Hand-over after my visit to the switch maker.

They build a 1U rack switch that feeds phones and cameras over the network cable. They want a plug-in mains supply, two to a switch, so a technician can change one without tools while the other carries on.

**Electrical**
- 115–240 V AC in, 12 A at most.
- Out: 1025 W in all, up to 14.6 A at -54 V and 20.8 A at +12 V. Each is to stay within 3% while two units share the load.
- Ride through 12 ms without mains.
- IEC 62368-1, CISPR 32 class A, and 1500 V isolation between the -54 V side and the logic.

**Bay** (from the connector end)
- 96.3–96.8 mm wide, 41.3–41.8 mm high.
- Seen from the front, the right wall has a catch slot 16 mm high, centred 20.5 mm up, from 228 to 264.5 mm. The left wall stops at 260 mm, the right one at 298.
- The host's connector has four 30 A blades and twelve signals in a 50 x 14 mm outline, centred 29 mm from the slot side and 10 mm up. Returns must meet first, the enable pin last.
- Air comes from inside the switch, up to 35 °C, and leaves at the front no more than 15 K warmer.
- Length with grip 380 mm at most; mass 1.8 kg at most.

**Handling**
- The catch overlaps its slot by 2 mm or more at full play. One thumb frees it with 15 N at most, within 5 mm.
- The unit must not come out while its cord is plugged in.
- The grip takes 100 N outwards, and 100 N downwards at its end.
- The front takes 60 N as the plug goes in. The cord (C15 connector, 7 mm thick) takes a 40 N tug without unplugging.

Volume is 50,000 a year. They will pay 110 euros a unit, so every piece has to earn its place.

## Design

**One fan beside the connector**

The bay settles most of the section. I make the case 96 x 41 mm, which leaves 0.3 mm in the tightest bay. All sizes below run from the slot side (x), the connector end (y) and the underside (z).

I expect about 110 W of loss at full load on 115 V. Carrying that away at 15 K takes 110 / (1.15 x 1005 x 0.015) = 6.3 litres a second. The connector is 50.4 mm wide, so two 40 mm fans beside it would need 130 mm. One fits, at x 55 to 95. A fan at the front would also fit, but would run in the exhaust, at up to 50 °C. I therefore put one fan at the connector end and make it a counter-rotating pair, 56 mm long, for the pressure that a packed case needs. I estimate 9 l/s in place.

The fan is 40 mm high and stands on a 1 mm floor, so it reaches the full 41 mm. The cover has to be notched around it.

**Mains at one end, outputs at the other**

Power runs against the air: inlet, filter, bridge, boost stage, capacitors, switches, transformers, rectifiers, connector. One board carries all but the inlet, and the transformers bridge the isolation barrier at y = 114.

A single converter with a 12 V step-down behind it would save a transformer, but would tie the -54 V side to the logic. The 1500 V requirement decides for two resonant converters. Each output droops slightly with current, so two units share the load without a link between them.

Two 330 µF capacitors hold the 395 V bus. Down to 316 V they give ½ x 660 µF x (395² - 316²) = 18.5 J, which is 17 ms at 1070 W, or nearly 14 ms if they are 20% low. At 30 mm tall on a deck at z = 6.6 they end at 36.6, under the film at 39.3. The transformers end at 38.3.

The power devices stand upright against finned aluminium. Price decides here: one extruded section, sawn to two lengths, makes three short sinks and a long one. The long sink carries 36 W: bridge 16, boost switch 12, boost diode 4, two switches 4. I estimate 86 °C for it in 35 °C air.

Device legs reach down to z = 3, only 2 mm above the steel floor. A 0.5 mm polycarbonate film lies under the board and turns up both walls, and a second film lies over the parts. The second also folds down beside the fan and above the connector, so that air cannot turn back to the intake.

**A thin steel case**

At this volume, progressive dies and coated strip suit the price. The base is 1 mm galvanised steel and the cover 0.8 mm. With both at 1.5 mm the case would gain nearly 0.4 kg and take the unit to about 2.0 kg, over the limit.

The cover wraps the fan side only. On the slot side the base wall is the outside of the case, and the cover lies on its edge. A cover lapping that side too would cost 0.8 mm of width and need a second window for the latch.

The faceplate is 1.2 mm HC340LA, the cold-rolled strip nearest to S355, pierced with hexagons 3.15 mm across flats at 4.4 mm pitch. They pass air and are small enough to hold back radio noise. More of them, at 4 mm pitch, sit in the left side, beyond the end of the bay wall.

The handle is a 1 mm tray of the same steel, riveted between the base walls. Pressing its end down with 100 N puts 100 x 29.4 = 2940 N·mm on the section at the finger window. As flat sheet, 37 mm wide there, it would see 2940 / 6.2 = 475 MPa against a yield of 340. With its edges turned up to 7 mm, the slim leg beside the window sees about 150 MPa, taking half the load.

**A latch that the plug blocks**

A pivoting lever would need a pin and a spring besides the lever. I use one strip of 304 stainless, 14 x 0.8 mm, riveted inside the wall and stepping out through a window to lie flush. A 10° ramp lets the bay push it in. A plastic cap on its end takes the thumb.

The catch stands 3.3 mm proud. Its two bends use 2.4 mm of that, which leaves 0.9 mm of flat holding face; a lower catch would soon have none. It overlaps the slot by 2.5 to 3.3 mm, depending on where the case sits in its play.

The cap is 125 mm from the strip's root and the holding face 72.5 mm, so the face moves 0.41 mm for each millimetre at the cap. Freeing it takes 6.1 to 8.1 mm. A finger of the faceplate holds the strip in, with 5 N of preload. Lifting it off takes 4 N at the cap, and the strip adds 0.18 N/mm, so it frees at 5.1 to 5.4 N. At its stop, about 9 mm, the strip bears 5.7 x 125 / 1.49 = 480 MPa. It must be ordered half-hard, with a yield of 760; annealed it would take a set.

The cap sits right beside the inlet. A plug as wide as its recess leaves the cap 2.6 mm to move, well short of 6.1, so the cord has to come out first.

A moulded clip with three hooks sits on the handle, and the cord is led across under them.

**Bought parts and assembly**

Fan, inlet, connector, magnetics, semiconductors, lamps and fasteners are bought. The connector's contacts are staggered: returns lead, rails follow 1.0 mm later, signals 0.8 mm after that, and enable another 1.4 mm.

1. Press seven standoffs and the earth stud into the base; rivet in the latch, then the handle with its clip.
2. Glue in the film. Build the sinks, solder the board, lower it in, screw it down and fasten the earth lug.
3. Lower the faceplate with its lamps, the finger outside the latch strip. Snap in the inlet.
4. Set in the fan, the top film and the cover; drive the case and fan screws.
5. Push on the thumb cap.

**Check against the brief**

- Output, 3% and sharing: to be tested. The converters are sized by sums and need a run under load.
- Input: met by sum, 1135 W / 115 V = 9.9 A.
- Hold-up: met by sum with full capacitors, 17 ms. With 20% low ones: to be tested, as about 8 V of ripple on the bus can take the 14 ms down to about 12.
- Safety, isolation and radio noise: to be tested. Mains-to-output creepage is laid out at 7.5 mm, against the 6.4 I need.
- Air: to be tested; 9 l/s estimated, 6.3 needed. The faceplate's thickness asks for webs of 1.2 mm or more. Against webs of 0.85 mm they take about a fifth off the openings at the front, which costs some 20 Pa of the fan's 900.
- Bay and connector: met, 96 x 41 mm, contacts in the order asked. Besides the catch, only the faceplate's finger and the thumb cap stand out further, by up to 2 mm, past the end of the bay wall.
- Length: met, 342 mm from fan screws to the handle's rolled edge.
- Mass: not shown yet. The pieces drawn come to 1.6 kg, which leaves 0.2 kg for the small parts on the board; these have still to be weighed.
- Catch overlap: met, 2.5 mm at full play.
- Thumb force: met by sum, 5.4 N.
- Thumb travel: **missed**, 6.1 to 8.1 mm against 5. Even a catch giving just 2 mm of overlap at full play would need 6.8 mm with the case against the slot side. I keep the overlap. For 5 mm the face must move 3.3 / 5 = 0.66 mm per millimetre at the cap: a root some 100 mm further back, edges turned in lest the longer strip buckle when the grip is pulled, a narrower board and a cap nearer the plug. Such a latch must first be tried with a 100 N pull. Would the buyer accept 8.1 mm instead?
- Cord out first, no tools: met. With the cap pressed against a plug, the catch still overlaps by 1.4 mm at full play.
- Grip: outwards, met by sum for the handle, with less than 100 N on any of the four rivets, but not shown for the latch. The pull presses its strip lengthwise, so buckling must be worked out and a 100 N pull tried in the bay. Downwards at the middle: met by sum, with 150 MPa in the handle and up to 400 N on a rivet, or 76 MPa in shear. Downwards at the fan-side corner: to be tested. If the slim leg took it all, it would see 390 MPa with edges of 6 mm, over its yield. The edges of 7 mm bring that to about 390 x (6 / 7)² = 290 MPa.
- Plug push of 60 N: to be tested. Alone, a faceplate of 0.8 mm may yield from about 36 N at its upper fan-side corner. At 1.2 mm it should bear 36 x (1.2 / 0.8)² = 81 N alone, and on the slot side the base wall and the handle's lap stand 0.1 mm behind it, a gap that the paint largely fills. The inlet and lamp holders are made to snap into that thickness.
- Cord tug: to be tested; I estimate that the clip holds 50 N.
- Price: not costed. The shared sink section, die-made case and one-strip latch serve it.

Two more weak spots. As the bay rides over the catch, I estimate up to 720 MPa at the fillet of the strip's foot, close to yield. Repeated insertions must show that it takes no set; if it does, the fillet has to grow or the preload to drop. And the fan screw hole in the base lies so near its bend that it is drilled, an extra operation.

The model below doesn't have the longer latch that 5 mm of thumb travel asks for. I hold back its release until the open tests are passed, and the buyer has accepted the thumb travel or the latch is changed.

design.py (build123d, millimetres) builds the pieces and their assembly, and ends with product, the parts list, where each made piece names the folder of its shop programs. Its other words: bodies: what moves as one, the first standing still; joins: how the copies of a body hold; joints: a tree, each at 0 in the pose drawn; stops: copies that meet at the end of a range; cables: drawn only; order: each copy with the way it comes from, and how far; show: about six seconds of the product at work; part_of: the larger machine; limbs: a latch, tab or flap that bends as part of its piece; yearly: how many are made in a year; spec: the ratings, loads, sizes and flows of such a product; tools: tool points with their payload. Part 1 of 2:

FILE: design.py
"""Hot-swap 1025 W mains supply for a PoE rack switch: 115-240 V in, -54 V and +12 V out.

The connector end is y = 0, the latch side is x = 0. The case pieces are drawn about that corner.
"""

from functools import cache
from math import radians, tan

from build123d import *

# Case
W, L, H = 96, 300, 41
THIN, THICK = 0.8, 1.0  # cover and latch; base and handle
SKIRT, LIP = 1, 21  # lower edges of the cover's wall and of its rear lip
CEILING, INSIDE, SHOULDER = H - THIN, THIN + THICK, H - 2 * THIN  # the cover's bends begin at the shoulder
FLOOR_END, WALL_END = 286, 298.7
SEAM_KEY, TAB_ROOT, TAB_W, RELIEF = (6.5, 19.5), 14, 8, 1.5  # the latch-side wall keys into a notch of the cover; its screw tabs
LABEL_AT, LABEL, SEAT_MARGIN, SEAT_DEEP = (64.7, 155.7), (50.5, 77), 1.2, 0.4  # the rating label and its pressed seat
SEAT = [size + 2 * SEAT_MARGIN for size in LABEL]
COVER_SCREWS, FRONT_SCREW, SIDE_SCREW = [(6, 28), (6, 223)], (8.5, 293.7), (292.5, 28.3)
HEAD, HEAD_HOLE = 5.5, 4.4  # undercut countersunk screws
RIVET, RIVET_HEAD = 2.6, 3.8  # the hole, which a rivet of 2.5 swells to fill
HANDLE_RIVETS = [(289.9, 6.5), (295.8, 6.5)]
EARTH_STUD = (30, 277)
HEX, HEX_PITCH, HEX_ROW = 3.15, 4, 3.45
FACE_PITCH, FACE_ROW = 4.4, 3.8  # the thicker faceplate needs wider webs
VENT_AT, FACE_VENT_AT = (264, 32), (88.9, 34.7)  # first hole of the side vent and of the faceplate's
FLOOR_NOTCHES = [17, 23.5, 35]

# Fan: the standard 40 mm seat, holes on a 32 mm square
FAN, FAN_LONG, FAN_SPLIT, FAN_BORE, FAN_PITCH, FAN_HUB = 40, 56, 32.3, 38, 32, 23
FAN_X, FAN_Z, FAN_END = 75, THICK + FAN / 2, THIN + FAN_LONG
FAN_SCREWS = [(FAN_X + i * FAN_PITCH / 2, FAN_Z + k * FAN_PITCH / 2) for i, k in ((-1, -1), (-1, 1), (1, -1), (1, 1))]
NOTCH_X, NOTCH_Y, FAN_EAR, FAN_STOP = 54.7, 59, 8, FAN_END + 0.5

# Faceplate; the inlet is IEC 60320 C16, a C14 with a key
FACE_T, FACE_R, PANEL = 1.2, 1.0, 1.35  # snap-in parts grip the panel over its coat
FACE = L - FACE_T
INLET_AT, INLET_CUTOUT, RECESS, PIN_PITCH = (24.7, 22.7), (27.5, 20), (24.25, 16.3), 14
LAMPS, LAMP_HOLE, LED_PITCH = [(81, 31.6), (61, 31.6)], 4.7, 2.5
FACE_TABS, FACE_TAB = [20, 76], 6

# Handle and cord clip
HANDLE_END, HANDLE_RIM, HEM = 340, 7, 3.5
HANDLE_X = (THICK + 0.05, W - INSIDE - 0.05)  # its bare laps slip between the walls of the base
HEM_R = 0.8  # the least radius that the strip bears
CLIP_X, WINDOW_W, WINDOW_Y, ENTRY_W, ENTRY = 62.3, 53.8, (307, 322), 56, 3.2  # the window is wider where the clip's barbs drop in
CLIP_Y, CLIP_T, HOOK_TOP, HOOK_T, HOOK_PITCH, DRAFT = (322.3, 336), 1.6, 13.5, 2.2, 21.2, 2
RIB_T, RIB_TOP = 1, 7
ARM_W, ARM_TIP, BARB, BARB_Y = 2.2, 311, 0.8, (311.8, 312.3, 314.3)  # the barb's catching face, land and ramp
TUCK, CLIP_SLIDE = HEM - 0.3, 3.6  # its front edge slides under the hem, a tight fit over the coat

LATCH_Z, LATCH_W, LATCH_START, LATCH_ROOT, LATCH_SWING = 20.5, 14, 173, 197, 4.05
FOOT_W, FOOT_TAPER, FOOT_EDGE = 25, (182, 189), 5  # its wide foot lies on the inside of the wall
LATCH_RIVETS = [(LATCH_START + FOOT_EDGE, LATCH_Z + side * (FOOT_W / 2 - FOOT_EDGE)) for side in (-1, 1)]
CATCH_Y, CATCH_OUT, RAMP, LATCH_STOP = (230, 264), 3.3, 10, 8.1  # the ramp begins; the holding face
STEP_Y, STEP_ANGLE = 191.5, 25  # the strip steps out into the wall's window here, and lies flush
PRELOAD = (13, 5)  # free, the foot of the ramp and the step are bent so many degrees further, and the strip presses 5 N on its keeper
KEEPER_W, KEEPER_Z = 1.3, (LATCH_Z + 4.5, LATCH_Z + 9.5)  # a finger of the faceplate outside the strip
CAP_X, CAP_Y, CAP_H, CAP_WALL, CAP_RIB = (-1.6, 10), (309.5, 323.5), 12, 1.4, 316.6
TANG_W, TANG_Y = 8, (308, 321.9)
TANG_SLOT = (0, THIN + 0.1), (CAP_Y[0] - 1, CAP_RIB + 1), (LATCH_Z - TANG_W / 2 - 0.1, LATCH_Z + TANG_W / 2 + 0.1)
SNAP_Y, SNAP_W, SNAP_BARB, SLIT = (312.5, 319.5), 4, 0.55, 1  # a tongue of the cap's wall, whose barb snaps into a window of the tang

# Output connector: blade header at 6.35 pitch with twelve signal pins
HEADER_X, HEADER_Y, HEADER_Z = (4, 54.4), (1.5, 22.5), (3, 17)
BLADES, SIGNALS = [15.9 + 6.35 * i for i in range(4)], [39.4 + 2.54 * i for i in range(3)]
TAIL_ROWS = [13 + 2.54 * i for i in range(4)]
TIPS = dict(returns=1.8, rails=2.8, signals=3.6, enable=5)  # the order in which the contacts meet
LOCKS, LOCK_HOLE = [(HEADER_X[0] + 4.5, 17), (HEADER_X[1] - 4.5, 17)], 3.1  # split pegs that snap through the board
BLADE_TAILS = [[(x + dx, y) for dx in (-1.27, 1.27) for y in TAIL_ROWS[1:]] for x in BLADES]
SIGNAL_TAILS = [(x, y) for x in SIGNALS for y in TAIL_ROWS]

# Board and what stands on it
BOARD_Z, BOARD_T, FILM, PAD_T, LABEL_T, WASHER_T = 5, 1.6, 0.5, 0.3, 0.1, 0.5
DECK = BOARD_Z + BOARD_T
BOARD_OUTLINE = [(3, 10.5), (53.5, 10.5), (53.5, 60), (93, 60), (93, 282), (90.5, 282), (90.5, 296), (42, 296), (42, 268), (11, 268), (11, 217),
                 (3, 217), (3, 33), (11, 33), (11, 23), (3, 23)]
MOUNTS = [(7.5, 39), (49, 30), (48, 95), (48, 163), (7, 209), (87, 266), (46.5, 281.5)]
LINER_X, LINER_Y, LINER_LAP = INSIDE + 0.1, ((36, 215), (NOTCH_Y, 260)), 7  # the film's left and right wall
LINER_TOP = CEILING - SEAT_DEEP
LANES = [3, 55]  # left edges of the 54 V and the 12 V converter
RECTIFIER_Y, BARRIER_Y, SWITCH_Y, BOOST_Y, BRIDGE_Y = 78, 114, 151, 203, 236
CORE, CORE_X, BOBBIN_T, PIN_ROW = (32, 22, 30.5), 19, 1.2, 16.5  # PQ32/30 on a bobbin with long creepage
BIAS_X, BIAS_H = (44.8, 53), 12.5  # the two isolated bias converters
SINK_FACE, SINK_WEB, SINK_W, SINK_FOOT, SINK_LIFT, FIN_T, FIN_PITCH = 21.5, 4, 16, 6, 1, 1, 3.3
SINK_PIN, SINK_PIN_HOLE, SINK_PIN_DEEP = 2, 1.95, 4.5
DEVICE_PITCH, DEVICE_HOLE, LEG_OFF, LEG_OUT, LEG_SHOULDER = 17, 19.5, 2.7, 2, 4.4  # TO-247
PAIR = [DEVICE_PITCH / 2, -DEVICE_PITCH / 2]
PADS = [(x + SINK_FACE, y) for y in (RECTIFIER_Y, SWITCH_Y) for x in LANES] + [(LANES[1] + SINK_FACE, BOOST_Y)]
SHORT_SINKS, LONG_SINK_AT = PADS[:3], PADS[3]
SHORT_SINK = dict(ends=(-17, 17), devices=PAIR, feet=[-13, 13])
LONG_SINK = dict(ends=(-17, BRIDGE_Y - SWITCH_Y + 16), devices=[*PAIR, *(BOOST_Y - SWITCH_Y + y for y in PAIR), BRIDGE_Y - SWITCH_Y], feet=[-13, 41, 96])
SINK_FEET = [(x + SINK_FOOT, y + dy) for (x, y), sink in [*((at, SHORT_SINK) for at in SHORT_SINKS), (LONG_SINK_AT, LONG_SINK)] for dy in sink["feet"]]
DEVICES = [(x - LEG_OFF, y + dy) for x, y in PADS for dy in PAIR]
TO247_LEGS = [(0, 5.45), (0, 0), (0, -5.45)]
LEADED = {  # piece: hole, legs in the order of their numbers, places
    "Sink pin": (SINK_PIN + 0.2, [(0, 0)], SINK_FEET),
    "Rectifier 54V": (1.6, TO247_LEGS, DEVICES[0:2]),
    "Rectifier 12V": (1.6, TO247_LEGS, DEVICES[2:4]),
    "Power switch": (1.6, TO247_LEGS, DEVICES[4:8]),
    "Boost switch": (1.6, TO247_LEGS, DEVICES[8:9]),
    "Boost diode": (1.6, TO247_LEGS, DEVICES[9:]),
    "Bridge rectifier": (1.6, [(0, 12.5), (0, 2.5), (0, -5), (0, -12.5)], [(DEVICES[-1][0], BRIDGE_Y)]),
    **{f"Transformer {volts}V": (1.6, [(-13, PIN_ROW), (-3, PIN_ROW), *((x, -PIN_ROW) for x in (-13, -8, -3, 3, 8, 13))], [(lane + CORE_X, BARRIER_Y)])
       for volts, lane in zip((54, 12), LANES)},
    "Boost choke": (1.8, [(13, 13), (13, -13)], [(36, 222)]),
    "Bulk capacitor": (2.0, [(-5, 0), (5, 0)], [(19, 187), (51, 187)]),
    "Filter choke": (1.6, [(-5, -7), (5, -7), (5, 7), (-5, 7)], [(48, 255), (70, 286, 90)]),
}
MAINS_PADS, LAMP_PLUGS, FAN_PLUG = [(15.5, 264), (26, 264)], [(52, 89), (45, 89)], (47.5, 38)
TAIL_HOLE, MAINS_HOLE = 1.0, 1.8
SUBTRACT, INTERSECT = Mode.SUBTRACT, Mode.INTERSECT
X, Y, Z = Vector(1, 0, 0), Vector(0, 1, 0), Vector(0, 0, 1)


def stand(x, y, turn=0):
    """A place on top of the board."""
    return Location((x, y, DECK), turn)


def block(xs, ys, zs, mode=Mode.ADD):
    with Locations((sum(xs) / 2, sum(ys) / 2, sum(zs) / 2)):
        Box(*(abs(b - a) for a, b in (xs, ys, zs)), mode=mode)


def rod(start, way, d, length, mode=Mode.ADD):
    with Locations(Plane(start, z_dir=way)):
        Cylinder(d / 2, length, align=(Align.CENTER, Align.CENTER, Align.MIN), mode=mode)


def plate(axis, at, t, corners, mode=Mode.ADD):
    """An outline, t thick from at along the axis. A third number rounds its corner."""
    with BuildSketch({"x": Plane.YZ.offset(at), "y": Plane.XZ.offset(-at - t), "z": Plane.XY.offset(at)}[axis]) as outline:
        Polygon(*[c[:2] for c in corners], align=None)
        for u, v, r in (c for c in corners if len(c) == 3):
            fillet(outline.vertices().sort_by_distance((u, v, 0))[0], r)
    extrude(outline.sketch, t, dir=outline.workplanes[0].z_dir, mode=mode)


def bend(start, way, length, out, other, t, r=None, both=False):
    """A right-angle bend whose axis runs from start along way; out and other point from the axis to its two sheets."""
    with BuildSketch(Plane(start, x_dir=out, z_dir=out.cross(other))) as section:
        Circle((r or t) + t)
        Circle(r or t, mode=SUBTRACT)
        Rectangle(8 * t, 4 * t, align=(Align.CENTER if both else Align.MIN, Align.MIN), mode=INTERSECT)
    extrude(section.sketch, length, dir=way)


def folded(path, t):
    """The section of a strip that lies t thick to the right of a path, and is bent at an inside radius of t."""
    rights = [(Vector(b) - Vector(a)).normalized().cross(Z) for a, b in zip(path, path[1:])]
    near, far = [], []
    for at, before, after in zip(path, [rights[0], *rights], [*rights, rights[-1]]):
        across, turn = Vector(at) + (before + after) * t / (1 + before.dot(after)), before.cross(after).Z
        near.append((*at, t if turn > 0 else 2 * t) if turn else at)
        far.append((across.X, across.Y, 2 * t if turn > 0 else t) if turn else (across.X, across.Y))
    return near + far[::-1]


def about_latch(upper):
    """An outline on the side wall, from its upper half."""
    return [(y, LATCH_Z + z, *r) for y, z, *r in upper] + [(y, LATCH_Z - z, *r) for y, z, *r in upper[::-1]]


def countersink(at, inward, head=HEAD, hole=HEAD_HOLE):
    with Locations(Plane(at, z_dir=inward)):
        Cone(head / 2, hole / 2, (head - hole) / 2, align=(Align.CENTER, Align.CENTER, Align.MIN), mode=SUBTRACT)
    rod(at, inward, hole, THICK, SUBTRACT)


def collar(at, inward, t):
    """A drawn collar, tapped M3."""
    rod(at, inward, 3 + t, t + (1.1 if t == THICK else 1.0))
    rod(at, inward, 3, 3 * t, SUBTRACT)


def fan_opening(length):
    rod((FAN_X, -1, FAN_Z), Y, FAN_BORE, length + 1, SUBTRACT)


@cache
def make_base():
    left, right, rise, ear, half = 2 * THICK, W - THIN - 2 * THICK, 2 * THICK, FAN_X - FAN / 2, LATCH_W / 2
    with BuildPart() as base:
        plate("z", 0, THICK, [(left, 1), (ear - 1, 1), (ear - 1, 2.6), (right, 2.6, 1), (right, FLOOR_END), (left, FLOOR_END)])
        for x in FLOOR_NOTCHES:
            block((x - 0.8, x + 0.8), (0, 2.2), (0, THICK), SUBTRACT)
        for x, axis, out, start, top in ((0, left, -X, 1, CEILING), (W - INSIDE, right, X, NOTCH_Y, SHOULDER)):  # the cover sits on both walls
            bend((axis, start, rise), Y, FLOOR_END - start, out, -Z, THICK)
            plate("x", x, THICK, [(start, rise), (FLOOR_END, rise), (FLOOR_END, rise + 0.5), (WALL_END, rise + 0.5, 1), (WALL_END, top), (start, top)])
        block((0, THICK), (0, 1), (rise + 0.5, CEILING))
        block((0, THICK), SEAM_KEY, (CEILING, H))
        plate("x", 0, THICK, about_latch([(STEP_Y - RELIEF, half + 0.5, 1), (L, half + 0.5)]), SUBTRACT)  # window for the latch
        plate("x", W - INSIDE, THICK, [(261.5, 5.5, 1), (286.5, 5.5, 1), (286.5, 34.3, 1), (261.5, 34.3, 1)], SUBTRACT)  # behind the side vent
        # Tabs under the three top screws
        for (x, y), top, wide in [*((at, CEILING, TAB_ROOT) for at in COVER_SCREWS), (FRONT_SCREW, CEILING - FACE_T, TAB_W)]:
            y0, y1 = y - wide / 2, y + wide / 2
            block((0, THICK), (y0 - RELIEF, y1 + RELIEF), (top - rise - 0.8, CEILING), SUBTRACT)
            block((0, THICK), (y0, y1), (top - rise - 0.8, top - rise))
            bend((left, y0, top - rise), Y, wide, -X, Z, THICK)
            block((left, left + 0.7), (y0, y1), (top - THICK, top))
            plate("z", top - THICK, THICK, [(left, y - TAB_W / 2), (x + 4, y - TAB_W / 2, 2), (x + 4, y + TAB_W / 2, 2), (left, y + TAB_W / 2)])
            collar((x, y, top), -Z, THICK)
        # Ear for the fan's lower inner corner
        block((ear + 0.4, ear + FAN_EAR), (THIN + THICK, 2.6), (0, THICK))
        bend((ear + 0.4, THIN + THICK, rise), X, FAN_EAR - 0.4, -Y, -Z, THICK)
        plate("y", THIN - THICK, THICK, [(ear + 0.4, rise), (ear + FAN_EAR, rise), (ear + FAN_EAR, 6.8), (ear + 5.8, 9.2), (ear + 0.4, 9.2, 1)])
        countersink((FAN_SCREWS[0][0], THIN - THICK, FAN_SCREWS[0][1]), Y)
        for y, z in HANDLE_RIVETS:
            countersink((0, y, z), X, RIVET_HEAD, RIVET)
            countersink((W - THIN, y, z), -X, RIVET_HEAD, RIVET)
        for y, z in LATCH_RIVETS:
            countersink((0, y, z), X, RIVET_HEAD, RIVET)
        rod((W, *SIDE_SCREW), -X, 3.4, INSIDE, SUBTRACT)
        for at in MOUNTS:
            rod(at, Z, 4.2, THICK, SUBTRACT)
        rod(EARTH_STUD, Z, 4, THICK, SUBTRACT)
    return base.part


@cache
def make_cover():
    """Top, fan-side wall and rear lip; on the latch side its edge lies on the base's wall."""
    edge, drop, ear, clear = 2 * THIN, SHOULDER, FAN_X - FAN / 2 + FAN_EAR, THICK + 0.1
    with BuildPart() as cover:
        plate("z", CEILING, THIN, [(0, 2.2), (clear, 2.2), (clear, edge), (NOTCH_X, edge), (NOTCH_X, 45.4), (NOTCH_X - 0.8, 46.2), (NOTCH_X - 0.8, NOTCH_Y),
                                   (67, NOTCH_Y), (67, FAN_STOP), (83, FAN_STOP), (83, NOTCH_Y), (W - edge, NOTCH_Y), (W - edge, L), (0, L, 1)])
        block((0, clear), (SEAM_KEY[0] - 0.3, SEAM_KEY[1] + 0.3), (CEILING, H), SUBTRACT)
        # Seat of the rating label
        for face, mode in ((CEILING, Mode.ADD), (H, SUBTRACT)):
            with BuildSketch(Plane.XY.offset(face - SEAT_DEEP)):
                with Locations(LABEL_AT):
                    RectangleRounded(*SEAT, 1)
            extrude(amount=SEAT_DEEP, taper=-45, mode=mode)
        bend((W - edge, NOTCH_Y, drop), Y, L - NOTCH_Y, X, Z, THIN)
        plate("x", W - THIN, THIN, [(edge, SKIRT), (L, SKIRT), (L, drop), (NOTCH_Y, drop), (NOTCH_Y, drop - 0.6), (49.6, drop - 0.6), (49.6, H, 1), (edge, H)])
        # Lip above the connector, with an ear for the fan
        bend((clear, edge, drop), X, NOTCH_X - clear, -Y, Z, THIN)
        plate("y", 0, THIN, [(clear, LIP), (ear, LIP), (ear, H, 1), (NOTCH_X + 1, H), (NOTCH_X + 1, drop - 0.4), (NOTCH_X, drop - 0.4), (NOTCH_X, drop), (clear, drop)])
        # Flange with the two outer ears, and two tabs behind the fan
        bend((W - edge, edge, SKIRT), Z, H - SKIRT, X, -Y, THIN)
        plate("y", 0, THIN, [(2 * FAN_X - ear, SKIRT, 1), (W - edge, SKIRT), (W - edge, H), (2 * FAN_X - ear, H, 1)])
        for xs in ((55.7, 65.3), (84.8, 93.2)):
            block(xs, (FAN_STOP + edge, NOTCH_Y), (CEILING, H))
            bend((xs[0], FAN_STOP + edge, drop), X, xs[1] - xs[0], -Y, Z, THIN)
            block(xs, (FAN_STOP, FAN_STOP + THIN), (H - FAN_EAR, drop))
        fan_opening(NOTCH_Y)
        block((W - 3, W - edge), (0, THIN), (SKIRT, H))
        for x, z in FAN_SCREWS[1:]:
            countersink((x, 0, z), Y)
        for x, y in [*COVER_SCREWS, FRONT_SCREW]:
            countersink((x, y, H), -Z)
        countersink((W, *SIDE_SCREW), -X)
        with BuildSketch(Plane.YZ.offset(W - THIN)):
            with Locations([(VENT_AT[0] + HEX_PITCH * (i + (row + 1) % 2 / 2), VENT_AT[1] - HEX_ROW * row) for row in range(8) for i in range(5 + row % 2)]):
                RegularPolygon(HEX / 2, 6, major_radius=False, rotation=30)
        extrude(amount=THIN, mode=SUBTRACT)
    return cover.part

@cache
def make_faceplate():
    outer, left, right, slot = FACE_R + FACE_T, THIN + 0.1, W - INSIDE, LATCH_W / 2 + 0.5
    low, high = HANDLE_RIM + 4, CEILING - outer - 0.35  # ends of the side flange
    end = right - outer - 0.35  # of the top flange
    lap, (tip, root) = THICK + 0.2, KEEPER_Z
    with BuildSketch() as vent:
        with Locations([(FACE_VENT_AT[0] - FACE_PITCH * (i - row % 2 / 2), FACE_VENT_AT[1] - FACE_ROW * row) for row in range(9) for i in range(21)]):
            RegularPolygon(HEX / 2, 6, major_radius=False, rotation=30)
        Polygon((4.1, 2.6), (90.5, 2.6), (90.5, H), (1.8, H), (1.8, LATCH_Z), (4.1, LATCH_Z), align=None, mode=INTERSECT)
        for x0, x1, z0, z1 in [(9, 40.4, 10.6, H), (0, 9, LATCH_Z - slot - 1.3, LATCH_Z + slot + 1.3), *((x - 4, x + 4, z - 3.6, H) for x, z in LAMPS)]:
            Polygon((x0, z0), (x1, z0), (x1, z1), (x0, z1), align=None, mode=SUBTRACT)
    with BuildPart() as face:
        with BuildSketch(Plane.XZ.offset(-L)):
            Polygon((THICK + 2.2, THICK), (right - 2.2, THICK), (right - outer, 2), (right - outer, high), (end, high), (end, CEILING - outer), (0, CEILING - outer),
                    (0, root), (-KEEPER_W, root), (-KEEPER_W, tip), (0, tip), (0, LATCH_Z + slot),
                    (LATCH_STOP, LATCH_Z + slot), (LATCH_STOP, LATCH_Z - slot), (left, LATCH_Z - slot), (left, HANDLE_RIM + 0.3), (THICK + 1.2, HANDLE_RIM + 0.3), (THICK + 1.2, 2), align=None)
            with Locations([(x, THICK) for x in FACE_TABS]):
                Rectangle(FACE_TAB, 1.8)
            add([hole for hole in vent.faces() if hole.area > 3], mode=SUBTRACT)
            with Locations(INLET_AT):
                RectangleRounded(*INLET_CUTOUT, 1, mode=SUBTRACT)
            with Locations(LAMPS):
                Circle(LAMP_HOLE / 2, mode=SUBTRACT)
        extrude(amount=FACE_T)
        bend((lap, L - outer, CEILING - outer), X, end - lap, Y, Z, FACE_T, FACE_R)
        plate("z", CEILING - FACE_T, FACE_T, [(lap, 289.5, 1), (end, 289.5, 1), (end, L - outer), (lap, L - outer)])
        rod((*FRONT_SCREW, CEILING), -Z, 3.4, FACE_T, SUBTRACT)
        bend((right - outer, L - outer, low), Z, high - low, X, Y, FACE_T, FACE_R)
        plate("x", right - FACE_T, FACE_T, [(288, low, 1), (L - outer, low), (L - outer, high), (288, high, 1)])
        collar((right, *SIDE_SCREW), -X, FACE_T)
    return face.part

@cache
def make_handle():
    left, right, rise = HANDLE_X[0] + 2 * THICK, HANDLE_X[1] - 2 * THICK, 2 * THICK
    with BuildPart() as handle:
        block((left, right), (FLOOR_END, HANDLE_END), (0, THICK))
        for x, axis, out, inner in ((HANDLE_X[0], left, -X, left - THICK), (right + THICK, right, X, right + THICK)):
            bend((axis, FLOOR_END, rise), Y, HANDLE_END - FLOOR_END, out, -Z, THICK)
            plate("x", x, THICK, [(FLOOR_END, rise), (HANDLE_END, rise), (HANDLE_END, HANDLE_RIM, 2), (FACE - 0.1, HANDLE_RIM), (FACE - 0.1, 10.5, 1), (FLOOR_END, 10.5, 1)])
            for y, z in HANDLE_RIVETS:
                countersink((inner, y, z), out, RIVET_HEAD, RIVET)
        bend((left + 1.5, HANDLE_END, THICK + HEM_R), X, right - left - 3, Z, Y, THICK, HEM_R, both=True)
        block((left + 1.5, right - 1.5), (HANDLE_END - HEM, HANDLE_END), (THICK + 2 * HEM_R, 2 * (THICK + HEM_R)))
        with BuildSketch():
            with Locations((CLIP_X, sum(WINDOW_Y) / 2)):
                RectangleRounded(WINDOW_W, WINDOW_Y[1] - WINDOW_Y[0], 1.5)
            with Locations((CLIP_X, WINDOW_Y[0] + ENTRY / 2)):
                SlotOverall(ENTRY_W, ENTRY)
            with Locations((CLIP_X, (BARB_Y[0] + BARB_Y[2]) / 2)):  # notches for the barbs
                Rectangle(WINDOW_W + 2 * BARB + 0.3, BARB_Y[2] - BARB_Y[0] + 0.3)
            with Locations([(x, FACE + FACE_T / 2) for x in FACE_TABS]):
                Rectangle(FACE_TAB + 1, FACE_T + 0.6)
        extrude(amount=THICK, mode=SUBTRACT)
    return handle.part


@cache
def make_latch():
    """The whole width of the strip rises in a long ramp to the catch, and drops back square."""
    (foot, back), (neck, end) = CATCH_Y, TANG_Y
    crest, flush = foot + CATCH_OUT / tan(radians(RAMP)), STEP_Y + THICK / tan(radians(STEP_ANGLE))
    with BuildPart() as latch:
        plate("z", 0, H, folded([(THICK, LATCH_START), (THICK, STEP_Y), (0, flush), (0, foot), (-CATCH_OUT, crest), (-CATCH_OUT, back), (0, back), (0, end)], THIN))
        plate("x", -CATCH_OUT, CATCH_OUT + INSIDE, about_latch([(LATCH_START, FOOT_W / 2, 1), (FOOT_TAPER[0], FOOT_W / 2, 2), (FOOT_TAPER[1], LATCH_W / 2, 5),
                                                                (L + 0.5, LATCH_W / 2, 0.5), (L + 1.5, CAP_H / 2, 0.5), (neck, CAP_H / 2, 0.5),
                                                                (neck, TANG_W / 2, 0.5), (end, TANG_W / 2, 1)]), INTERSECT)
        plate("x", 0, THIN, about_latch([(SNAP_Y[1] - 2.5, SNAP_W / 2 + 0.2, 0.4), (SNAP_Y[1] + 0.1, SNAP_W / 2 + 0.2, 0.4)]), SUBTRACT)
        for y, z in LATCH_RIVETS:
            countersink((INSIDE, y, z), -X, RIVET_HEAD, RIVET)
    return latch.part


@cache
def make_thumb_cap():
    (x0, x1), (y0, y1), mouth = CAP_X, CAP_Y, Plane.YZ.offset(CAP_X[1])
    with BuildPart() as cap:
        with BuildSketch(mouth):
            with Locations(((y0 + y1) / 2, LATCH_Z)):
                RectangleRounded(y1 - y0, CAP_H, 1)
        extrude(amount=x0 - x1, taper=0.6)
        fillet(cap.faces().sort_by(Axis.X)[0].edges(), 0.6)
        for i in range(4):
            rod((x0, y0 + 2.5 + 3 * i, LATCH_Z - 4.5), Z, 0.8, 9)
        with BuildSketch(mouth):
            for ya, yb in ((y0 + CAP_WALL, CAP_RIB - 0.55), (CAP_RIB + 0.55, y1 - CAP_WALL)):
                with Locations(((ya + yb) / 2, LATCH_Z)):
                    Rectangle(yb - ya, CAP_H - 2 * CAP_WALL)
        extrude(amount=-x1, taper=0.6, mode=SUBTRACT)
        block(*TANG_SLOT, SUBTRACT)
        (root, tip), half = SNAP_Y, SNAP_W / 2
        plate("x", x0 - 1, 1 - x0, about_latch([(tip, half), (root, half), (root, half + SLIT), (tip + SLIT, half + SLIT)]), SUBTRACT)
        plate("z", LATCH_Z - half + 0.2, SNAP_W - 0.4, [(0, tip - 1.8), (SNAP_BARB, tip - 0.3), (SNAP_BARB, tip), (0, tip)])
    return cap.part


HOOKS = [(CLIP_X - HOOK_PITCH, 7.8, 1), (CLIP_X, 11.5, -1), (CLIP_X + HOOK_PITCH, 7.8, 1)]  # middle, width, the way it opens


def hook_parts(x, width, way):
    """One hook of the cord clip with its two ribs, and the room under its roof, which goes down through the plate."""
    half, under = (CLIP_Y[1] - CLIP_Y[0]) / 2, HOOK_TOP - HOOK_T
    with BuildPart() as post:
        with BuildSketch(Plane.XY.offset(THICK)):
            Rectangle(width, 2 * half + 2)
        extrude(amount=HOOK_TOP, taper=DRAFT)
    with BuildPart() as room:
        plate("x", -width, 2 * width, [(HOOK_T + 0.4 - half, 0), (half + 0.3, 0), (half + 0.3, under + 0.4), (HOOK_T + 0.8 - half, under - 0.6, 3)])
        add(post.part, mode=INTERSECT)
    with BuildPart() as ribs:
        with BuildSketch(Plane.XY.offset(THICK)):
            Rectangle(width + 2 * RIB_T, 2 * half + 2)
        extrude(amount=RIB_TOP, taper=DRAFT)
        plate("x", -width, 2 * width, [(0.4 - half, THICK), (half - 0.5, THICK), (half - 0.5, THICK + CLIP_T), (HOOK_T - half, RIB_TOP), (0.7 - half, RIB_TOP)], INTERSECT)
    with BuildPart() as hook:
        plate("x", -width, 2 * width, [(-half, THICK), (half - 0.5, THICK), (half - 0.5, HOOK_TOP, 1), (0.4 - half, HOOK_TOP, 3)])
        add(post.part, mode=INTERSECT)
        fillet([e for e in hook.edges() if abs(e.center().X) > 1 and e.center().Z > THICK + 1], 0.6)
        add(ribs.part)
    place = Location((x, sum(CLIP_Y) / 2, 0), 90 - 90 * way)
    return place * hook.part, place * room.part


@cache
def make_cord_clip():
    """It drops into the handle's window and slides forward under the hem, until the barbs of its two arms snap into their notches."""
    half, top, heel, hem, (catch, land, ramp) = WINDOW_W / 2 - 0.2, THICK + CLIP_T, WINDOW_Y[1] - 0.1, HANDLE_END - HEM, BARB_Y
    arm = [(half - ARM_W, ARM_TIP), (half, ARM_TIP), (half, catch), (half + 0.2 + BARB, catch), (half + 0.2 + BARB, land), (half, ramp),
           (half, heel, 1.5), (half - 2 * ARM_W, heel), (half - 2 * ARM_W, heel - 2), (half - ARM_W, heel - 2, 1)]
    with BuildPart() as clip:
        plate("x", CLIP_X - half + 0.4, 2 * half - 0.8, [(CLIP_Y[0], THICK), (hem + TUCK, THICK), (hem + TUCK, top - 0.4), (hem + TUCK - 0.7, top), (CLIP_Y[0], top)])
        for side in (-1, 1):
            plate("z", 0.1, top - 0.1, [(CLIP_X + side * x, *rest) for x, *rest in arm])
            block((CLIP_X + side * (half - 2 * ARM_W), CLIP_X + side * (half - 0.4)), (heel - 1, CLIP_Y[0]), (THICK, top))
        for hook, room in (hook_parts(*sizes) for sizes in HOOKS):
            add(hook)
            add(room, mode=SUBTRACT)
    return clip.part


@cache
def make_liner():
    # insulating film under the board and up the two walls
    left, right, rise = LINER_X, W - LINER_X, THICK + 3 * FILM
    with BuildPart() as liner:
        plate("z", THICK, FILM, [(left + 3 * FILM, 3), (53.5, 3, 2), (53.5, NOTCH_Y, 1), (right - 3 * FILM, NOTCH_Y), (right - 3 * FILM, 284), (91.8, 284), (91.8, 298, 2), (39, 298, 2),
                                 (39, 270, 1), (10.3, 270, 2), (10.3, LINER_Y[0][1], 1), (left + 3 * FILM, LINER_Y[0][1])])
        for x, axis, out, ys in ((left, left + 3 * FILM, -X, LINER_Y[0]), (right - FILM, right - 3 * FILM, X, LINER_Y[1])):
            bend((axis, ys[0], rise), Y, ys[1] - ys[0], out, -Z, FILM, 2 * FILM)
            plate("x", x, FILM, [(ys[0], rise), (ys[1], rise), (ys[1], CEILING - 1, 2), (ys[0], CEILING - 1, 2)])
        for at in MOUNTS:
            rod(at, Z, 4.6, 2, SUBTRACT)
    return liner.part


@cache
def make_top_liner():
    # film over the parts: two flaps lap inside the liner, two more keep the fan's air from turning back to its intake
    r, (left_ys, right_ys), end = 3 * FILM, LINER_Y, THIN + 0.1
    left, right, baffle, drop = LINER_X + FILM + r, W - LINER_X - FILM - r, FAN_X - FAN / 2 - r, LINER_TOP - r
    with BuildPart() as liner:
        plate("z", LINER_TOP - FILM, FILM, [(left, end + r), (baffle, end + r), (baffle, right_ys[0] + 1), (right, right_ys[0] + 1), (right, 288, 2), (11, 288, 2), (11, left_ys[1], 1),
                                          (left, left_ys[1]), (left, left_ys[0]), (11, left_ys[0], 1), (11, 22, 1), (left, 22)])
        for axis, out, (y0, y1), bottom in ((left, -X, left_ys, drop - LINER_LAP), (right, X, (right_ys[0] + 1, right_ys[1]), drop - LINER_LAP),
                                            (baffle, X, (end + 2 * r, FAN_END), THICK + 0.2)):
            bend((axis, y0, drop), Y, y1 - y0, out, Z, FILM, 2 * FILM)
            block((axis + out.X * 2 * FILM, axis + out.X * r), (y0, y1), (bottom, drop))
        bend((left, end + r, drop), X, baffle - left, -Y, Z, FILM, 2 * FILM)
        block((left, baffle), (end, end + FILM), (HEADER_Z[1], drop))
    return liner.part


@cache
def make_label(w, length, r):
    with BuildPart() as label:
        with BuildSketch():
            RectangleRounded(w, length, r)
        extrude(amount=LABEL_T)
    return label.part


def make_rating_label():
    return make_label(*LABEL, 1.5)


def make_serial_label():
    return make_label(50, 4.6, 0.8)


def make_model_label():
    return make_label(28, 2.8, 0.8)


@cache
def make_board():
    with BuildPart() as board:
        plate("z", 0, BOARD_T, [(x, y, 1) for x, y in BOARD_OUTLINE])
        with BuildSketch():
            with Locations(MOUNTS):
                Circle(1.6)
            with Locations(LOCKS):
                Circle(LOCK_HOLE / 2)
            with Locations(sum(BLADE_TAILS, SIGNAL_TAILS)):
                Circle(TAIL_HOLE / 2)
            with Locations(MAINS_PADS):
                Circle(MAINS_HOLE / 2)
            for hole, legs, places in LEADED.values():
                with Locations([Location(at[:2], (*at, 0)[2]) * Pos(leg) for at in places for leg in legs]):
                    Circle(hole / 2)
        extrude(amount=BOARD_T, mode=SUBTRACT)
    return board.part


def sink_section():
    """A web for the devices, nine fins with a wider gap for the screws, and a foot that stands back from the devices' legs."""
    fins = sorted(DEVICE_HOLE + way * (2.3 + FIN_PITCH * i) for way, count in ((-1, 5), (1, 4)) for i in range(count))
    low, heel, toe, corners = fins[0] - FIN_T / 2, SINK_FOOT - 3, SINK_FOOT + 3, []
    for z in fins:
        corners += [(SINK_WEB, z - FIN_T / 2), (SINK_W, z - FIN_T / 2), (SINK_W, z + FIN_T / 2), (SINK_WEB, z + FIN_T / 2)]
    corners[3:5] = [(toe, z) for _, z in corners[3:5]]  # the foot fills the lowest gap
    return [(0, low), (heel, low), (heel, SINK_LIFT), (toe, SINK_LIFT), (toe, low), *corners[1:-1], (0, corners[-1][1])]


def make_sink(ends, devices, feet):
    with BuildPart() as sink:
        plate("y", ends[0], ends[1] - ends[0], sink_section())
        for y in devices:
            rod((0, y, DEVICE_HOLE), X, 3, SINK_WEB, SUBTRACT)
        for y in feet:
            rod((SINK_FOOT, y, SINK_LIFT), Z, SINK_PIN_HOLE, SINK_PIN_DEEP, SUBTRACT)
    return sink.part


@cache
def make_thermal_pad():
    with BuildPart() as pad:
        with BuildSketch():
            with Locations((0, -4)):
                RectangleRounded(2 * DEVICE_PITCH + 1, 25, 1)
            with Locations([(y, 0) for y in PAIR]):
                Circle(1.6, mode=SUBTRACT)
        extrude(amount=PAD_T)
    return pad.part


# Bought parts

def legs_of(piece, top):
    hole, legs, _ = LEADED[piece]
    for x, y in legs:
        rod((x, y, top), -Z, hole - 0.2, top + BOARD_T + LEG_OUT)


def make_device(piece, width=15.8, below=14.8, above=6.2, back=LEG_OFF - PAD_T):
    """A TO-247 or the flat bridge, upright, with its back toward +x."""
    with BuildPart() as device:
        block((back - 5, back), (-width / 2, width / 2), (DEVICE_HOLE - below, DEVICE_HOLE + above))
        rod((back, 0, DEVICE_HOLE), -X, 3.4, 5, SUBTRACT)
        for x, y in LEADED[piece][1]:
            block((x - 0.3, x + 0.3), (y - 1.2, y + 1.2), (DEVICE_HOLE - below - LEG_SHOULDER, DEVICE_HOLE - below))
        legs_of(piece, DEVICE_HOLE - below)
    return device.part


def make_sink_pin():
    """Its collar holds the sink clear of the board."""
    with BuildPart() as pin:
        rod((0, 0, 0), Z, 3, SINK_LIFT)
        legs_of("Sink pin", SINK_LIFT + SINK_PIN_DEEP - 0.5)
    return pin.part


def make_transformer(piece, width, core, height, length):
    """The taped core stands on the insulating base of its bobbin."""
    with BuildPart() as transformer:
        with Locations((0, 0, BOBBIN_T + height / 2)):
            Box(width, core, height)
            Box(width - 4, core, 0.7 * height, mode=SUBTRACT)
            Cylinder(width / 2 - 2.5, 0.7 * height)
        block((-width / 2 - 0.5, width / 2 + 0.5), (-length / 2, length / 2), (0, BOBBIN_T))
        block((1 - width / 2, width / 2 - 1), (-length / 2, length / 2), (0, BOBBIN_T + 0.15 * height))
        legs_of(piece, 0)
    return transformer.part


def make_boost_choke():
    with BuildPart() as choke:
        Cylinder(18, 26, align=(Align.CENTER, Align.CENTER, Align.MIN))
        Hole(5)
        fillet(choke.edges().group_by(Axis.Z)[-1], 5)
        block((-15, 15), (-15, 15), (0, 1.5))
        legs_of("Boost choke", 0)
    return choke.part


def make_filter_choke():
    with BuildPart() as choke:
        block((-7.5, 7.5), (-11.5, 11.5), (0, 2))
        block((-2, 2), (-11.5, 11.5), (2, 20))
        for y in (-10, 1):
            plate("y", y, 9, [(-6.5, 2, 2), (6.5, 2, 2), (6.5, 20, 3), (-6.5, 20, 3)])
        legs_of("Filter choke", 0)
    return choke.part


def make_bulk_capacitor():
    with BuildPart() as capacitor:
        rod((0, 0, 0), Z, 30, 30)
        fillet(capacitor.edges().filter_by(GeomType.CIRCLE), 1)
        legs_of("Bulk capacitor", 0)
    return capacitor.part


def make_header_housing():
    (x0, x1), (y0, y1), (z0, z1), mouth = HEADER_X, HEADER_Y, HEADER_Z, BOARD_OUTLINE[0][1] - 0.2
    with BuildPart() as housing:
        plate("x", x0, x1 - x0, [(y0, z0), (mouth, z0), (mouth, DECK), (y1, DECK), (y1, z1), (y0, z1)])
        with BuildSketch(Plane.XZ.offset(-y0)):
            with Locations(((x0 + x1) / 2, z1 - 4.7)):
                SlotOverall(x1 - x0 - 2, 7)  # its ends take the host's guide pins
            with Locations((x0 + 7, z0 + 0.8)):
                Rectangle(35, 10, align=Align.MIN)
        extrude(amount=y0 - mouth + 1, mode=SUBTRACT)
        add(make_header_contacts(), mode=SUBTRACT)
        for x, y in LOCKS:
            rod((x, y, BOARD_Z), Z, LOCK_HOLE - 0.05, BOARD_T)
            with Locations((x, y, BOARD_Z - LEG_OUT / 2)):
                Cone(LOCK_HOLE / 2 - 0.3, LOCK_HOLE / 2 + 0.3, LEG_OUT)
            block((x - 2, x + 2), (y - 0.5, y + 0.5), (0, DECK + 2), SUBTRACT)
    return housing.part


@cache
def make_header_contacts():
    """Four blades of two leaves with four beams each, and the signal pins."""
    with BuildPart() as contacts:
        for x, tails, kind in zip(BLADES, BLADE_TAILS, ["returns", "rails"] * 2):
            block((x - 1.7, x + 1.7), (10.5, TAIL_ROWS[-1] + 0.5), (DECK + 0.5, 14))
            for dx in (-0.9, 0.9):
                for i in range(4):
                    block((x + dx - 0.3, x + dx + 0.3), (TIPS[kind], 10.5), (5.6 + 2.1 * i, 7.4 + 2.1 * i))
            for at in tails:
                rod((*at, DECK + 1), -Z, 0.8, BOARD_T + LEG_OUT + 1)
        for i, (x, y) in enumerate(SIGNAL_TAILS):
            z = DECK + 0.5 + y - TAIL_ROWS[0]
            block((x - 0.32, x + 0.32), (TIPS["enable" if i == 3 else "signals"], y + 0.32), (z - 0.32, z + 0.32))
            block((x - 0.32, x + 0.32), (y - 0.32, y + 0.32), (BOARD_Z - LEG_OUT, z))
    return contacts.part


def make_fan_frame(length, flanges, hooks):
    """One stage of the fan along z, its motor seat at the far end."""
    with BuildPart() as frame:
        rod((0, 0, 0), Z, 42, length)
        Box(FAN, FAN, 2 * length, mode=INTERSECT)
        with BuildSketch(Plane.XY):
            RectangleRounded(FAN, FAN, 3.5)
        extrude(amount=flanges[0])
        chamfer(frame.faces().sort_by(Axis.Z)[0].edges(), 0.7)
        with BuildSketch(Plane.XY.offset(length)):
            RectangleRounded(FAN, FAN, 3.5)
        extrude(amount=-flanges[1])
        chamfer(frame.faces().sort_by(Axis.Z)[-1].edges(), 0.25)
        with GridLocations(FAN_PITCH, FAN_PITCH, 2, 2):
            Cylinder(1.65, 2 * length, mode=SUBTRACT)
            if hooks:
                with Locations((0, 0, length - flanges[1] - 0.9)):
                    Box(4, 4, 1.8)
        rod((0, 0, 0), Z, FAN_BORE, length, SUBTRACT)
        rod((0, 0, length), -Z, FAN_HUB, 2)
        with Locations((0, 0, length - 1)), PolarLocations(15, 3):
            Box(9, 1.2, 2)
        rod((0, 0, length), -Z, 8, 12)
        rod((0, 0, length), -Z, 3.06, 12, SUBTRACT)
    return frame.part

def make_rotor(nose, tail, blades):
    """An impeller along z whose blades sweep forward from the hub."""
    with BuildPart() as rotor:
        with BuildSketch(Plane.XY.offset(2)) as section:
            Polygon((10, -1.6), (18.4, -1.3), (18.4, 0), (10, 0.6), align=None, rotation=148)
        with PolarLocations(0, blades):
            add(Solid.extrude_linear_with_rotation(section.sketch.face(), (0, 0, 2), Z * (tail - 3), 110))
        with Locations((0, 0, (nose + 2) / 2)):
            Cone(18.4, FAN_HUB / 2, nose - 2, mode=SUBTRACT)
        rod((0, 0, nose), Z, FAN_HUB, tail - nose)
        rod((0, 0, nose + 2), Z, FAN_HUB - 3, tail, SUBTRACT)
        rod((0, 0, nose), Z, 8, 2, SUBTRACT)
        with Locations((0, 0, nose)), PolarLocations(6.7, 5):
            Cylinder(0.8, 3, mode=SUBTRACT)
    return rotor.part


def make_rotor_shaft(nose, tail):
    with BuildPart() as shaft:
        rod((0, 0, nose), Z, 8, 2)
        rod((0, 0, nose), Z, 4.5, 0.4, SUBTRACT)
        rod((0, 0, nose), Z, 3, tail - nose)
    return shaft.part


INLET_PINS = [(PIN_PITCH / 2, -2, 13.5), (-PIN_PITCH / 2, -2, 13.5), (0, 2, 16.5)]  # live (on the left from outside), neutral and the longer earth


def make_inlet():
    (w, h), (rw, rh) = INLET_CUTOUT, (RECESS[0] / 2, RECESS[1] / 2)
    with BuildPart() as inlet:
        plate("y", 0, 3, [(-15.5, -12.2, 1), (15.5, -12.2, 1), (15.5, 12.2, 1), (-15.5, 12.2, 1)])
        fillet(inlet.faces().sort_by(Axis.Y)[-1].edges(), 0.8)
        plate("y", -16, 16, [(i * (w / 2 - 0.1), k * (h / 2 - 0.1), 1) for i, k in ((-1, -1), (1, -1), (1, 1), (-1, 1))])
        for side in (-1, 1):
            plate("x", -4, 8, [(-PANEL, side * (h / 2 - 0.1)), (-PANEL, side * (h / 2 + 0.5)), (-5, side * (h / 2 - 0.1))])
        plate("y", -14.5, 17.5, [(-rw, -rh, 1.5), (-2, -rh, 0.8), (-2, 4.6 - rh, 1.9), (2, 4.6 - rh, 1.9), (2, -rh, 0.8), (rw, -rh, 1.5),
                                 (rw, rh - 4.4, 1), (rw - 4.4, rh, 1), (4.4 - rw, rh, 1), (-rw, rh - 4.4, 1)], SUBTRACT)
        add(make_inlet_pins(), mode=SUBTRACT)
    return inlet.part


@cache
def make_inlet_pins():
    with BuildPart() as pins:
        for x, z, length in INLET_PINS:
            tip = length - 14.5
            plate("z", z - 2, 4, [(x - 1, -22), (x + 1, -22), (x + 1, tip - 1.5), (x + 0.4, tip), (x - 0.4, tip), (x - 1, tip - 1.5)])
    return pins.part


def make_lamp_holder():
    with BuildPart() as holder:
        with BuildSketch(Plane.XZ):
            Polygon((1.5, 0.8), (2.8, 0.8), (3.1, 0), (2.25, 0), (2.25, -PANEL), (2.7, -PANEL), (2.25, -3), (2.25, -5), (1.9, -5), (1.9, -2.2), (1.5, -2.2), align=None)
        revolve(axis=Axis.Z)
    return holder.part


def make_led():
    with BuildPart() as led:
        rod((0, 0, 0), Z, 3, 5.16)
        fillet(led.edges().sort_by(Axis.Z)[-1], 1.49)
        rod((0, 0, 0), Z, 3.8, 1)
        for x in (-LED_PITCH / 2, LED_PITCH / 2):
            block((x - 0.25, x + 0.25), (-0.25, 0.25), (-4, 0))
    return led.part

def make_terminal_sleeve():
    with BuildPart() as sleeve:
        block((-1.5, 1.5), (0, 11), (-2.5, 2.5))
        block((-1, 1), (0, 11), (-2, 2), SUBTRACT)
    return sleeve.part


def cross_recess(top):
    for axis in "xy":
        plate(axis, -0.35, 0.7, [(-1.7, top), (1.7, top), (0.4, top - 1.4), (-0.4, top - 1.4)], SUBTRACT)


def make_flat_screw(d, length):
    with BuildPart() as screw:
        with BuildSketch(Plane.XZ):
            Polygon((0, 0), (HEAD / 2, 0), (HEAD / 2 - 0.7, -0.7), (d / 2, -0.7), (d / 2, 0.4 - length), (d / 2 - 0.4, -length), (0, -length), align=None)
        revolve(axis=Axis.Z)
        cross_recess(0)
    return screw.part


def make_pan_screw(length):
    """With its captive washer."""
    with BuildPart() as screw:
        rod((0, 0, WASHER_T), Z, 5.6, 2.4)
        fillet(screw.edges().sort_by(Axis.Z)[-1], 1.3)
        rod((0, 0, 0), Z, 7, WASHER_T)
        rod((0, 0, 0), -Z, 3, length - WASHER_T)
        cross_recess(WASHER_T + 2.4)
    return screw.part


def make_rivet(grip):
    with BuildPart() as rivet:
        with BuildSketch(Plane.XZ):
            depth = (RIVET_HEAD - RIVET) / 2
            Polygon((0, 0), (RIVET_HEAD / 2, 0), (RIVET / 2, -depth), (RIVET / 2, depth - grip), (RIVET_HEAD / 2, -grip), (0, -grip), align=None)
        revolve(axis=Axis.Z)
    return rivet.part


def make_ring(d, bore, height, sides=0):
    """A standoff, stud, washer, nut or sleeve."""
    with BuildPart() as ring:
        with BuildSketch():
            RegularPolygon(d / 2, sides, major_radius=False) if sides else Circle(d / 2)
            if bore:
                Circle(bore / 2, mode=SUBTRACT)
        extrude(amount=height)
    return ring.part


def make_earth_lug():
    with BuildPart() as lug:
        add(make_ring(8, 4.3, 0.8))
        block((-9, -3), (-1.8, 1.8), (0, 0.8))
        rod((-7, 0, 1.8), -X, 3.6, 6)
    return lug.part


def facing(at, way):
    """A place whose z points this way."""
    return Plane(at, z_dir=way).location


def fan_stage(y, way):
    return Plane((FAN_X, y, FAN_Z), x_dir=X, z_dir=way).location


if __name__ == "__main__":
    inlet_stage, outlet_stage, short = fan_stage(THIN, Y), fan_stage(FAN_END, -Y), FAN_LONG - FAN_SPLIT
    inlet_place = Pos(INLET_AT[0], L, INLET_AT[1])
    case_screw, fan_screw, short_screw, long_screw = make_flat_screw(3, 5), make_flat_screw(4, 8), make_pan_screw(6), make_pan_screw(10)
    rivet, standoff, holder, led, short_sink = make_rivet(2 * THICK), make_ring(4.2, 3, BOARD_Z), make_lamp_holder(), make_led(), make_sink(**SHORT_SINK)
    to247, capacitor, choke = make_device("Power switch"), make_bulk_capacitor(), make_filter_choke()
    bridge, transformer = make_device("Bridge rectifier", 30, 11, 9, LEG_OFF), make_transformer("Transformer 54V", *CORE, 2 * PIN_ROW + 3)
    on_board = lambda piece, shape: [stand(*at) * shape for at in LEADED[piece][2]]
    device_heads = [(x + LEG_OFF - PAD_T - 5, y) for x, y in DEVICES] + [(LONG_SINK_AT[0] - 5, BRIDGE_Y)]
    assembly = Compound(children=[
        Location() * make_base(),  # Base-1
        Location() * make_cover(),  # Cover-1
        Location() * make_faceplate(),  # Faceplate-1
        Location() * make_handle(),  # Handle-1
        Location() * make_cord_clip(),  # Cord clip-1
        Location() * make_latch(),  # Latch-1
        Location() * make_thumb_cap(),  # Thumb cap-1
        Location() * make_liner(),  # Liner-1
        Location() * make_top_liner(),  # Top liner-1
        Pos(*LABEL_AT, H - SEAT_DEEP) * make_rating_label(),  # Rating label-1
        Pos(63, L + 2.6, THICK) * make_serial_label(),  # Serial label-1
        Plane((INLET_AT[0], L, 36.5), X, Y).location * make_model_label(),  # Model label-1
        Pos(0, 0, BOARD_Z) * make_board(),  # Board-1
        *[stand(*at) * short_sink for at in SHORT_SINKS],  # Short heat sink
        stand(*LONG_SINK_AT) * make_sink(**LONG_SINK),  # Long heat sink-1
        *[Plane((x - PAD_T, y, DECK + DEVICE_HOLE), Y, X).location * make_thermal_pad() for x, y in PADS],  # Thermal pad
        *on_board("Sink pin", make_sink_pin()),  # Sink pin
        *on_board("Rectifier 54V", to247),  # Rectifier 54V
        *on_board("Rectifier 12V", to247),  # Rectifier 12V
        *on_board("Power switch", to247),  # Power switch
        *on_board("Boost switch", to247),  # Boost switch
        *on_board("Boost diode", to247),  # Boost diode
        *on_board("Bridge rectifier", bridge),  # Bridge rectifier
        *on_board("Transformer 54V", transformer),  # Transformer 54V
        *on_board("Transformer 12V", transformer),  # Transformer 12V
        *on_board("Boost choke", make_boost_choke()),  # Boost choke
        *on_board("Bulk capacitor", capacitor),  # Bulk capacitor
        *on_board("Filter choke", choke),  # Filter choke
        Location() * make_header_housing(),  # Output connector-1
        Location() * make_header_contacts(),  # Output contacts-1
        inlet_stage * make_fan_frame(FAN_SPLIT, (4.7, 3.7), True),  # Fan inlet frame-1
        outlet_stage * make_fan_frame(short, (4.7, 4.2), False),  # Fan outlet frame-1
        inlet_stage * make_rotor(5.5, FAN_SPLIT - 2.5, 5),  # Fan inlet rotor-1
        outlet_stage * make_rotor(3, short - 2.5, 4),  # Fan outlet rotor-1
        inlet_stage * make_rotor_shaft(5.5, FAN_SPLIT - 1),  # Fan inlet shaft-1
        outlet_stage * make_rotor_shaft(3, short - 1),  # Fan outlet shaft-1
        inlet_place * make_inlet(),  # Mains inlet-1
        inlet_place * make_inlet_pins(),  # Inlet pins-1
        *[inlet_place * Pos(x, -27, z) * make_terminal_sleeve() for x, z, _ in INLET_PINS],  # Terminal sleeve
        *[facing((x, L, z), Y) * holder for x, z in LAMPS],  # Lamp holder
        *[facing((x, L - 3, z), -Y) * make_ring(5.3, 4.55, 10) for x, z in LAMPS],  # Lamp sleeve
        facing((LAMPS[0][0], L - 3.2, LAMPS[0][1]), Y) * led,  # Input lamp-1
        facing((LAMPS[1][0], L - 3.2, LAMPS[1][1]), Y) * led,  # Output lamp-1
        *[Pos(x, y, H) * case_screw for x, y in [*COVER_SCREWS, FRONT_SCREW]],  # Case screw
        facing((W, *SIDE_SCREW), X) * case_screw,  # Case screw-4
        *[facing((x, THIN - (THIN if i else THICK), z), -Y) * fan_screw for i, (x, z) in enumerate(FAN_SCREWS)],  # Fan screw
        *[Pos(at) * standoff for at in MOUNTS],  # Standoff
        *[stand(*at) * short_screw for at in MOUNTS],  # Board screw
        *[facing((x, y, DECK + DEVICE_HOLE), -X) * long_screw for x, y in device_heads],  # Device screw
        *[facing((x, y, z), -X) * rivet for x in (0, W - THIN - 2 * THICK) for y, z in HANDLE_RIVETS],  # Rivet
        *[facing((0, y, z), -X) * make_rivet(THIN + THICK) for y, z in LATCH_RIVETS],  # Latch rivet
        Pos(EARTH_STUD) * make_ring(4, 0, 8),  # Earth stud-1
        Pos(*EARTH_STUD, THICK) * make_ring(8, 4.3, 0.8),  # Toothed washer-1
        Pos(*EARTH_STUD, THICK + 0.8) * make_earth_lug(),  # Earth lug-1
        Pos(*EARTH_STUD, THICK + 1.6) * make_ring(7, 4, 3.2, 6),  # Earth nut-1
    ])


def made(name, material, finish, **more):
    return {name: {"folder": name.lower().replace(" ", "_"), "material": material, "finish": finish, **more}}


def bought(name, what, finish, material, grams, **more):
    return {name: {"bought": what, "finish": finish, "material": material, "grams": grams, **more}}


def male(d, pitch, start, length):
    return [{"male": True, "d": d, "pitch": pitch, "from": [0, 0, -start], "to": [0, 0, -length]}]


def copies(name, count, first=1):
    return [f"{name}-{i}" for i in range(first, first + count)]


def put(names, way, travel):
    return {"put": names if isinstance(names, list) else [names], "from": list(way), "travel": travel}


def lead(d, finish, *points):
    return {"d": d, "finish": finish, "through": [["frame", list(at), list(way)] for at, way in points]}


DARK, BLACK, FAN_NAME = "#38393b paint", "black plastic", "counter-rotating fan 40 x 56 12 V 16 W 30 CFM 900 Pa"
HEADER_NAME, INLET_NAME = "right-angle blade header, 4 power contacts of 30 A, 12 signal pins and 2 board locks", "snap-in mains inlet IEC 60320 C16, 250 V 15 A, for a 1.2 mm panel"
FAN_COPIES = [f"Fan {stage} {part}-1" for stage in ("inlet", "outlet") for part in ("frame", "rotor", "shaft")]
SINK_COPIES = [*copies("Short heat sink", 3), "Long heat sink-1"]
DEVICE_COPIES, STANDING = ([copy for name in names for copy in copies(name, len(LEADED[name][2]))] for names in (list(LEADED)[1:7], list(LEADED)[7:]))
ON_SINKS = [(1, 2, 2)] * 3 + [(2, 3, 5)]  # pads, pins and devices on each
TERMINALS = [(INLET_AT[0] + x, L - 22, INLET_AT[1] + z) for x, z, _ in INLET_PINS]

product = {
    "name": "1025 W hot-swap mains supply for a PoE switch",
    "yearly": 50000,
    "part_of": "rack Ethernet switch",
    "pieces": {
        **made("Base", "galvanised steel DX51D", "zinc steel"),
        **made("Cover", "galvanised steel DX51D", "zinc steel"),
        **made("Faceplate", "structural steel S355", DARK),
        **made("Handle", "structural steel S355", DARK),
        **made("Latch", "stainless steel 304", "stainless steel"),
        **made("Thumb cap", "PC-ABS V0", BLACK),
        **made("Cord clip", "PC-ABS V0", BLACK),
        **made("Liner", "PC V0", BLACK, flexible=True),
        **made("Top liner", "PC V0", BLACK, flexible=True),
        **made("Rating label", "PET", "white plastic"),
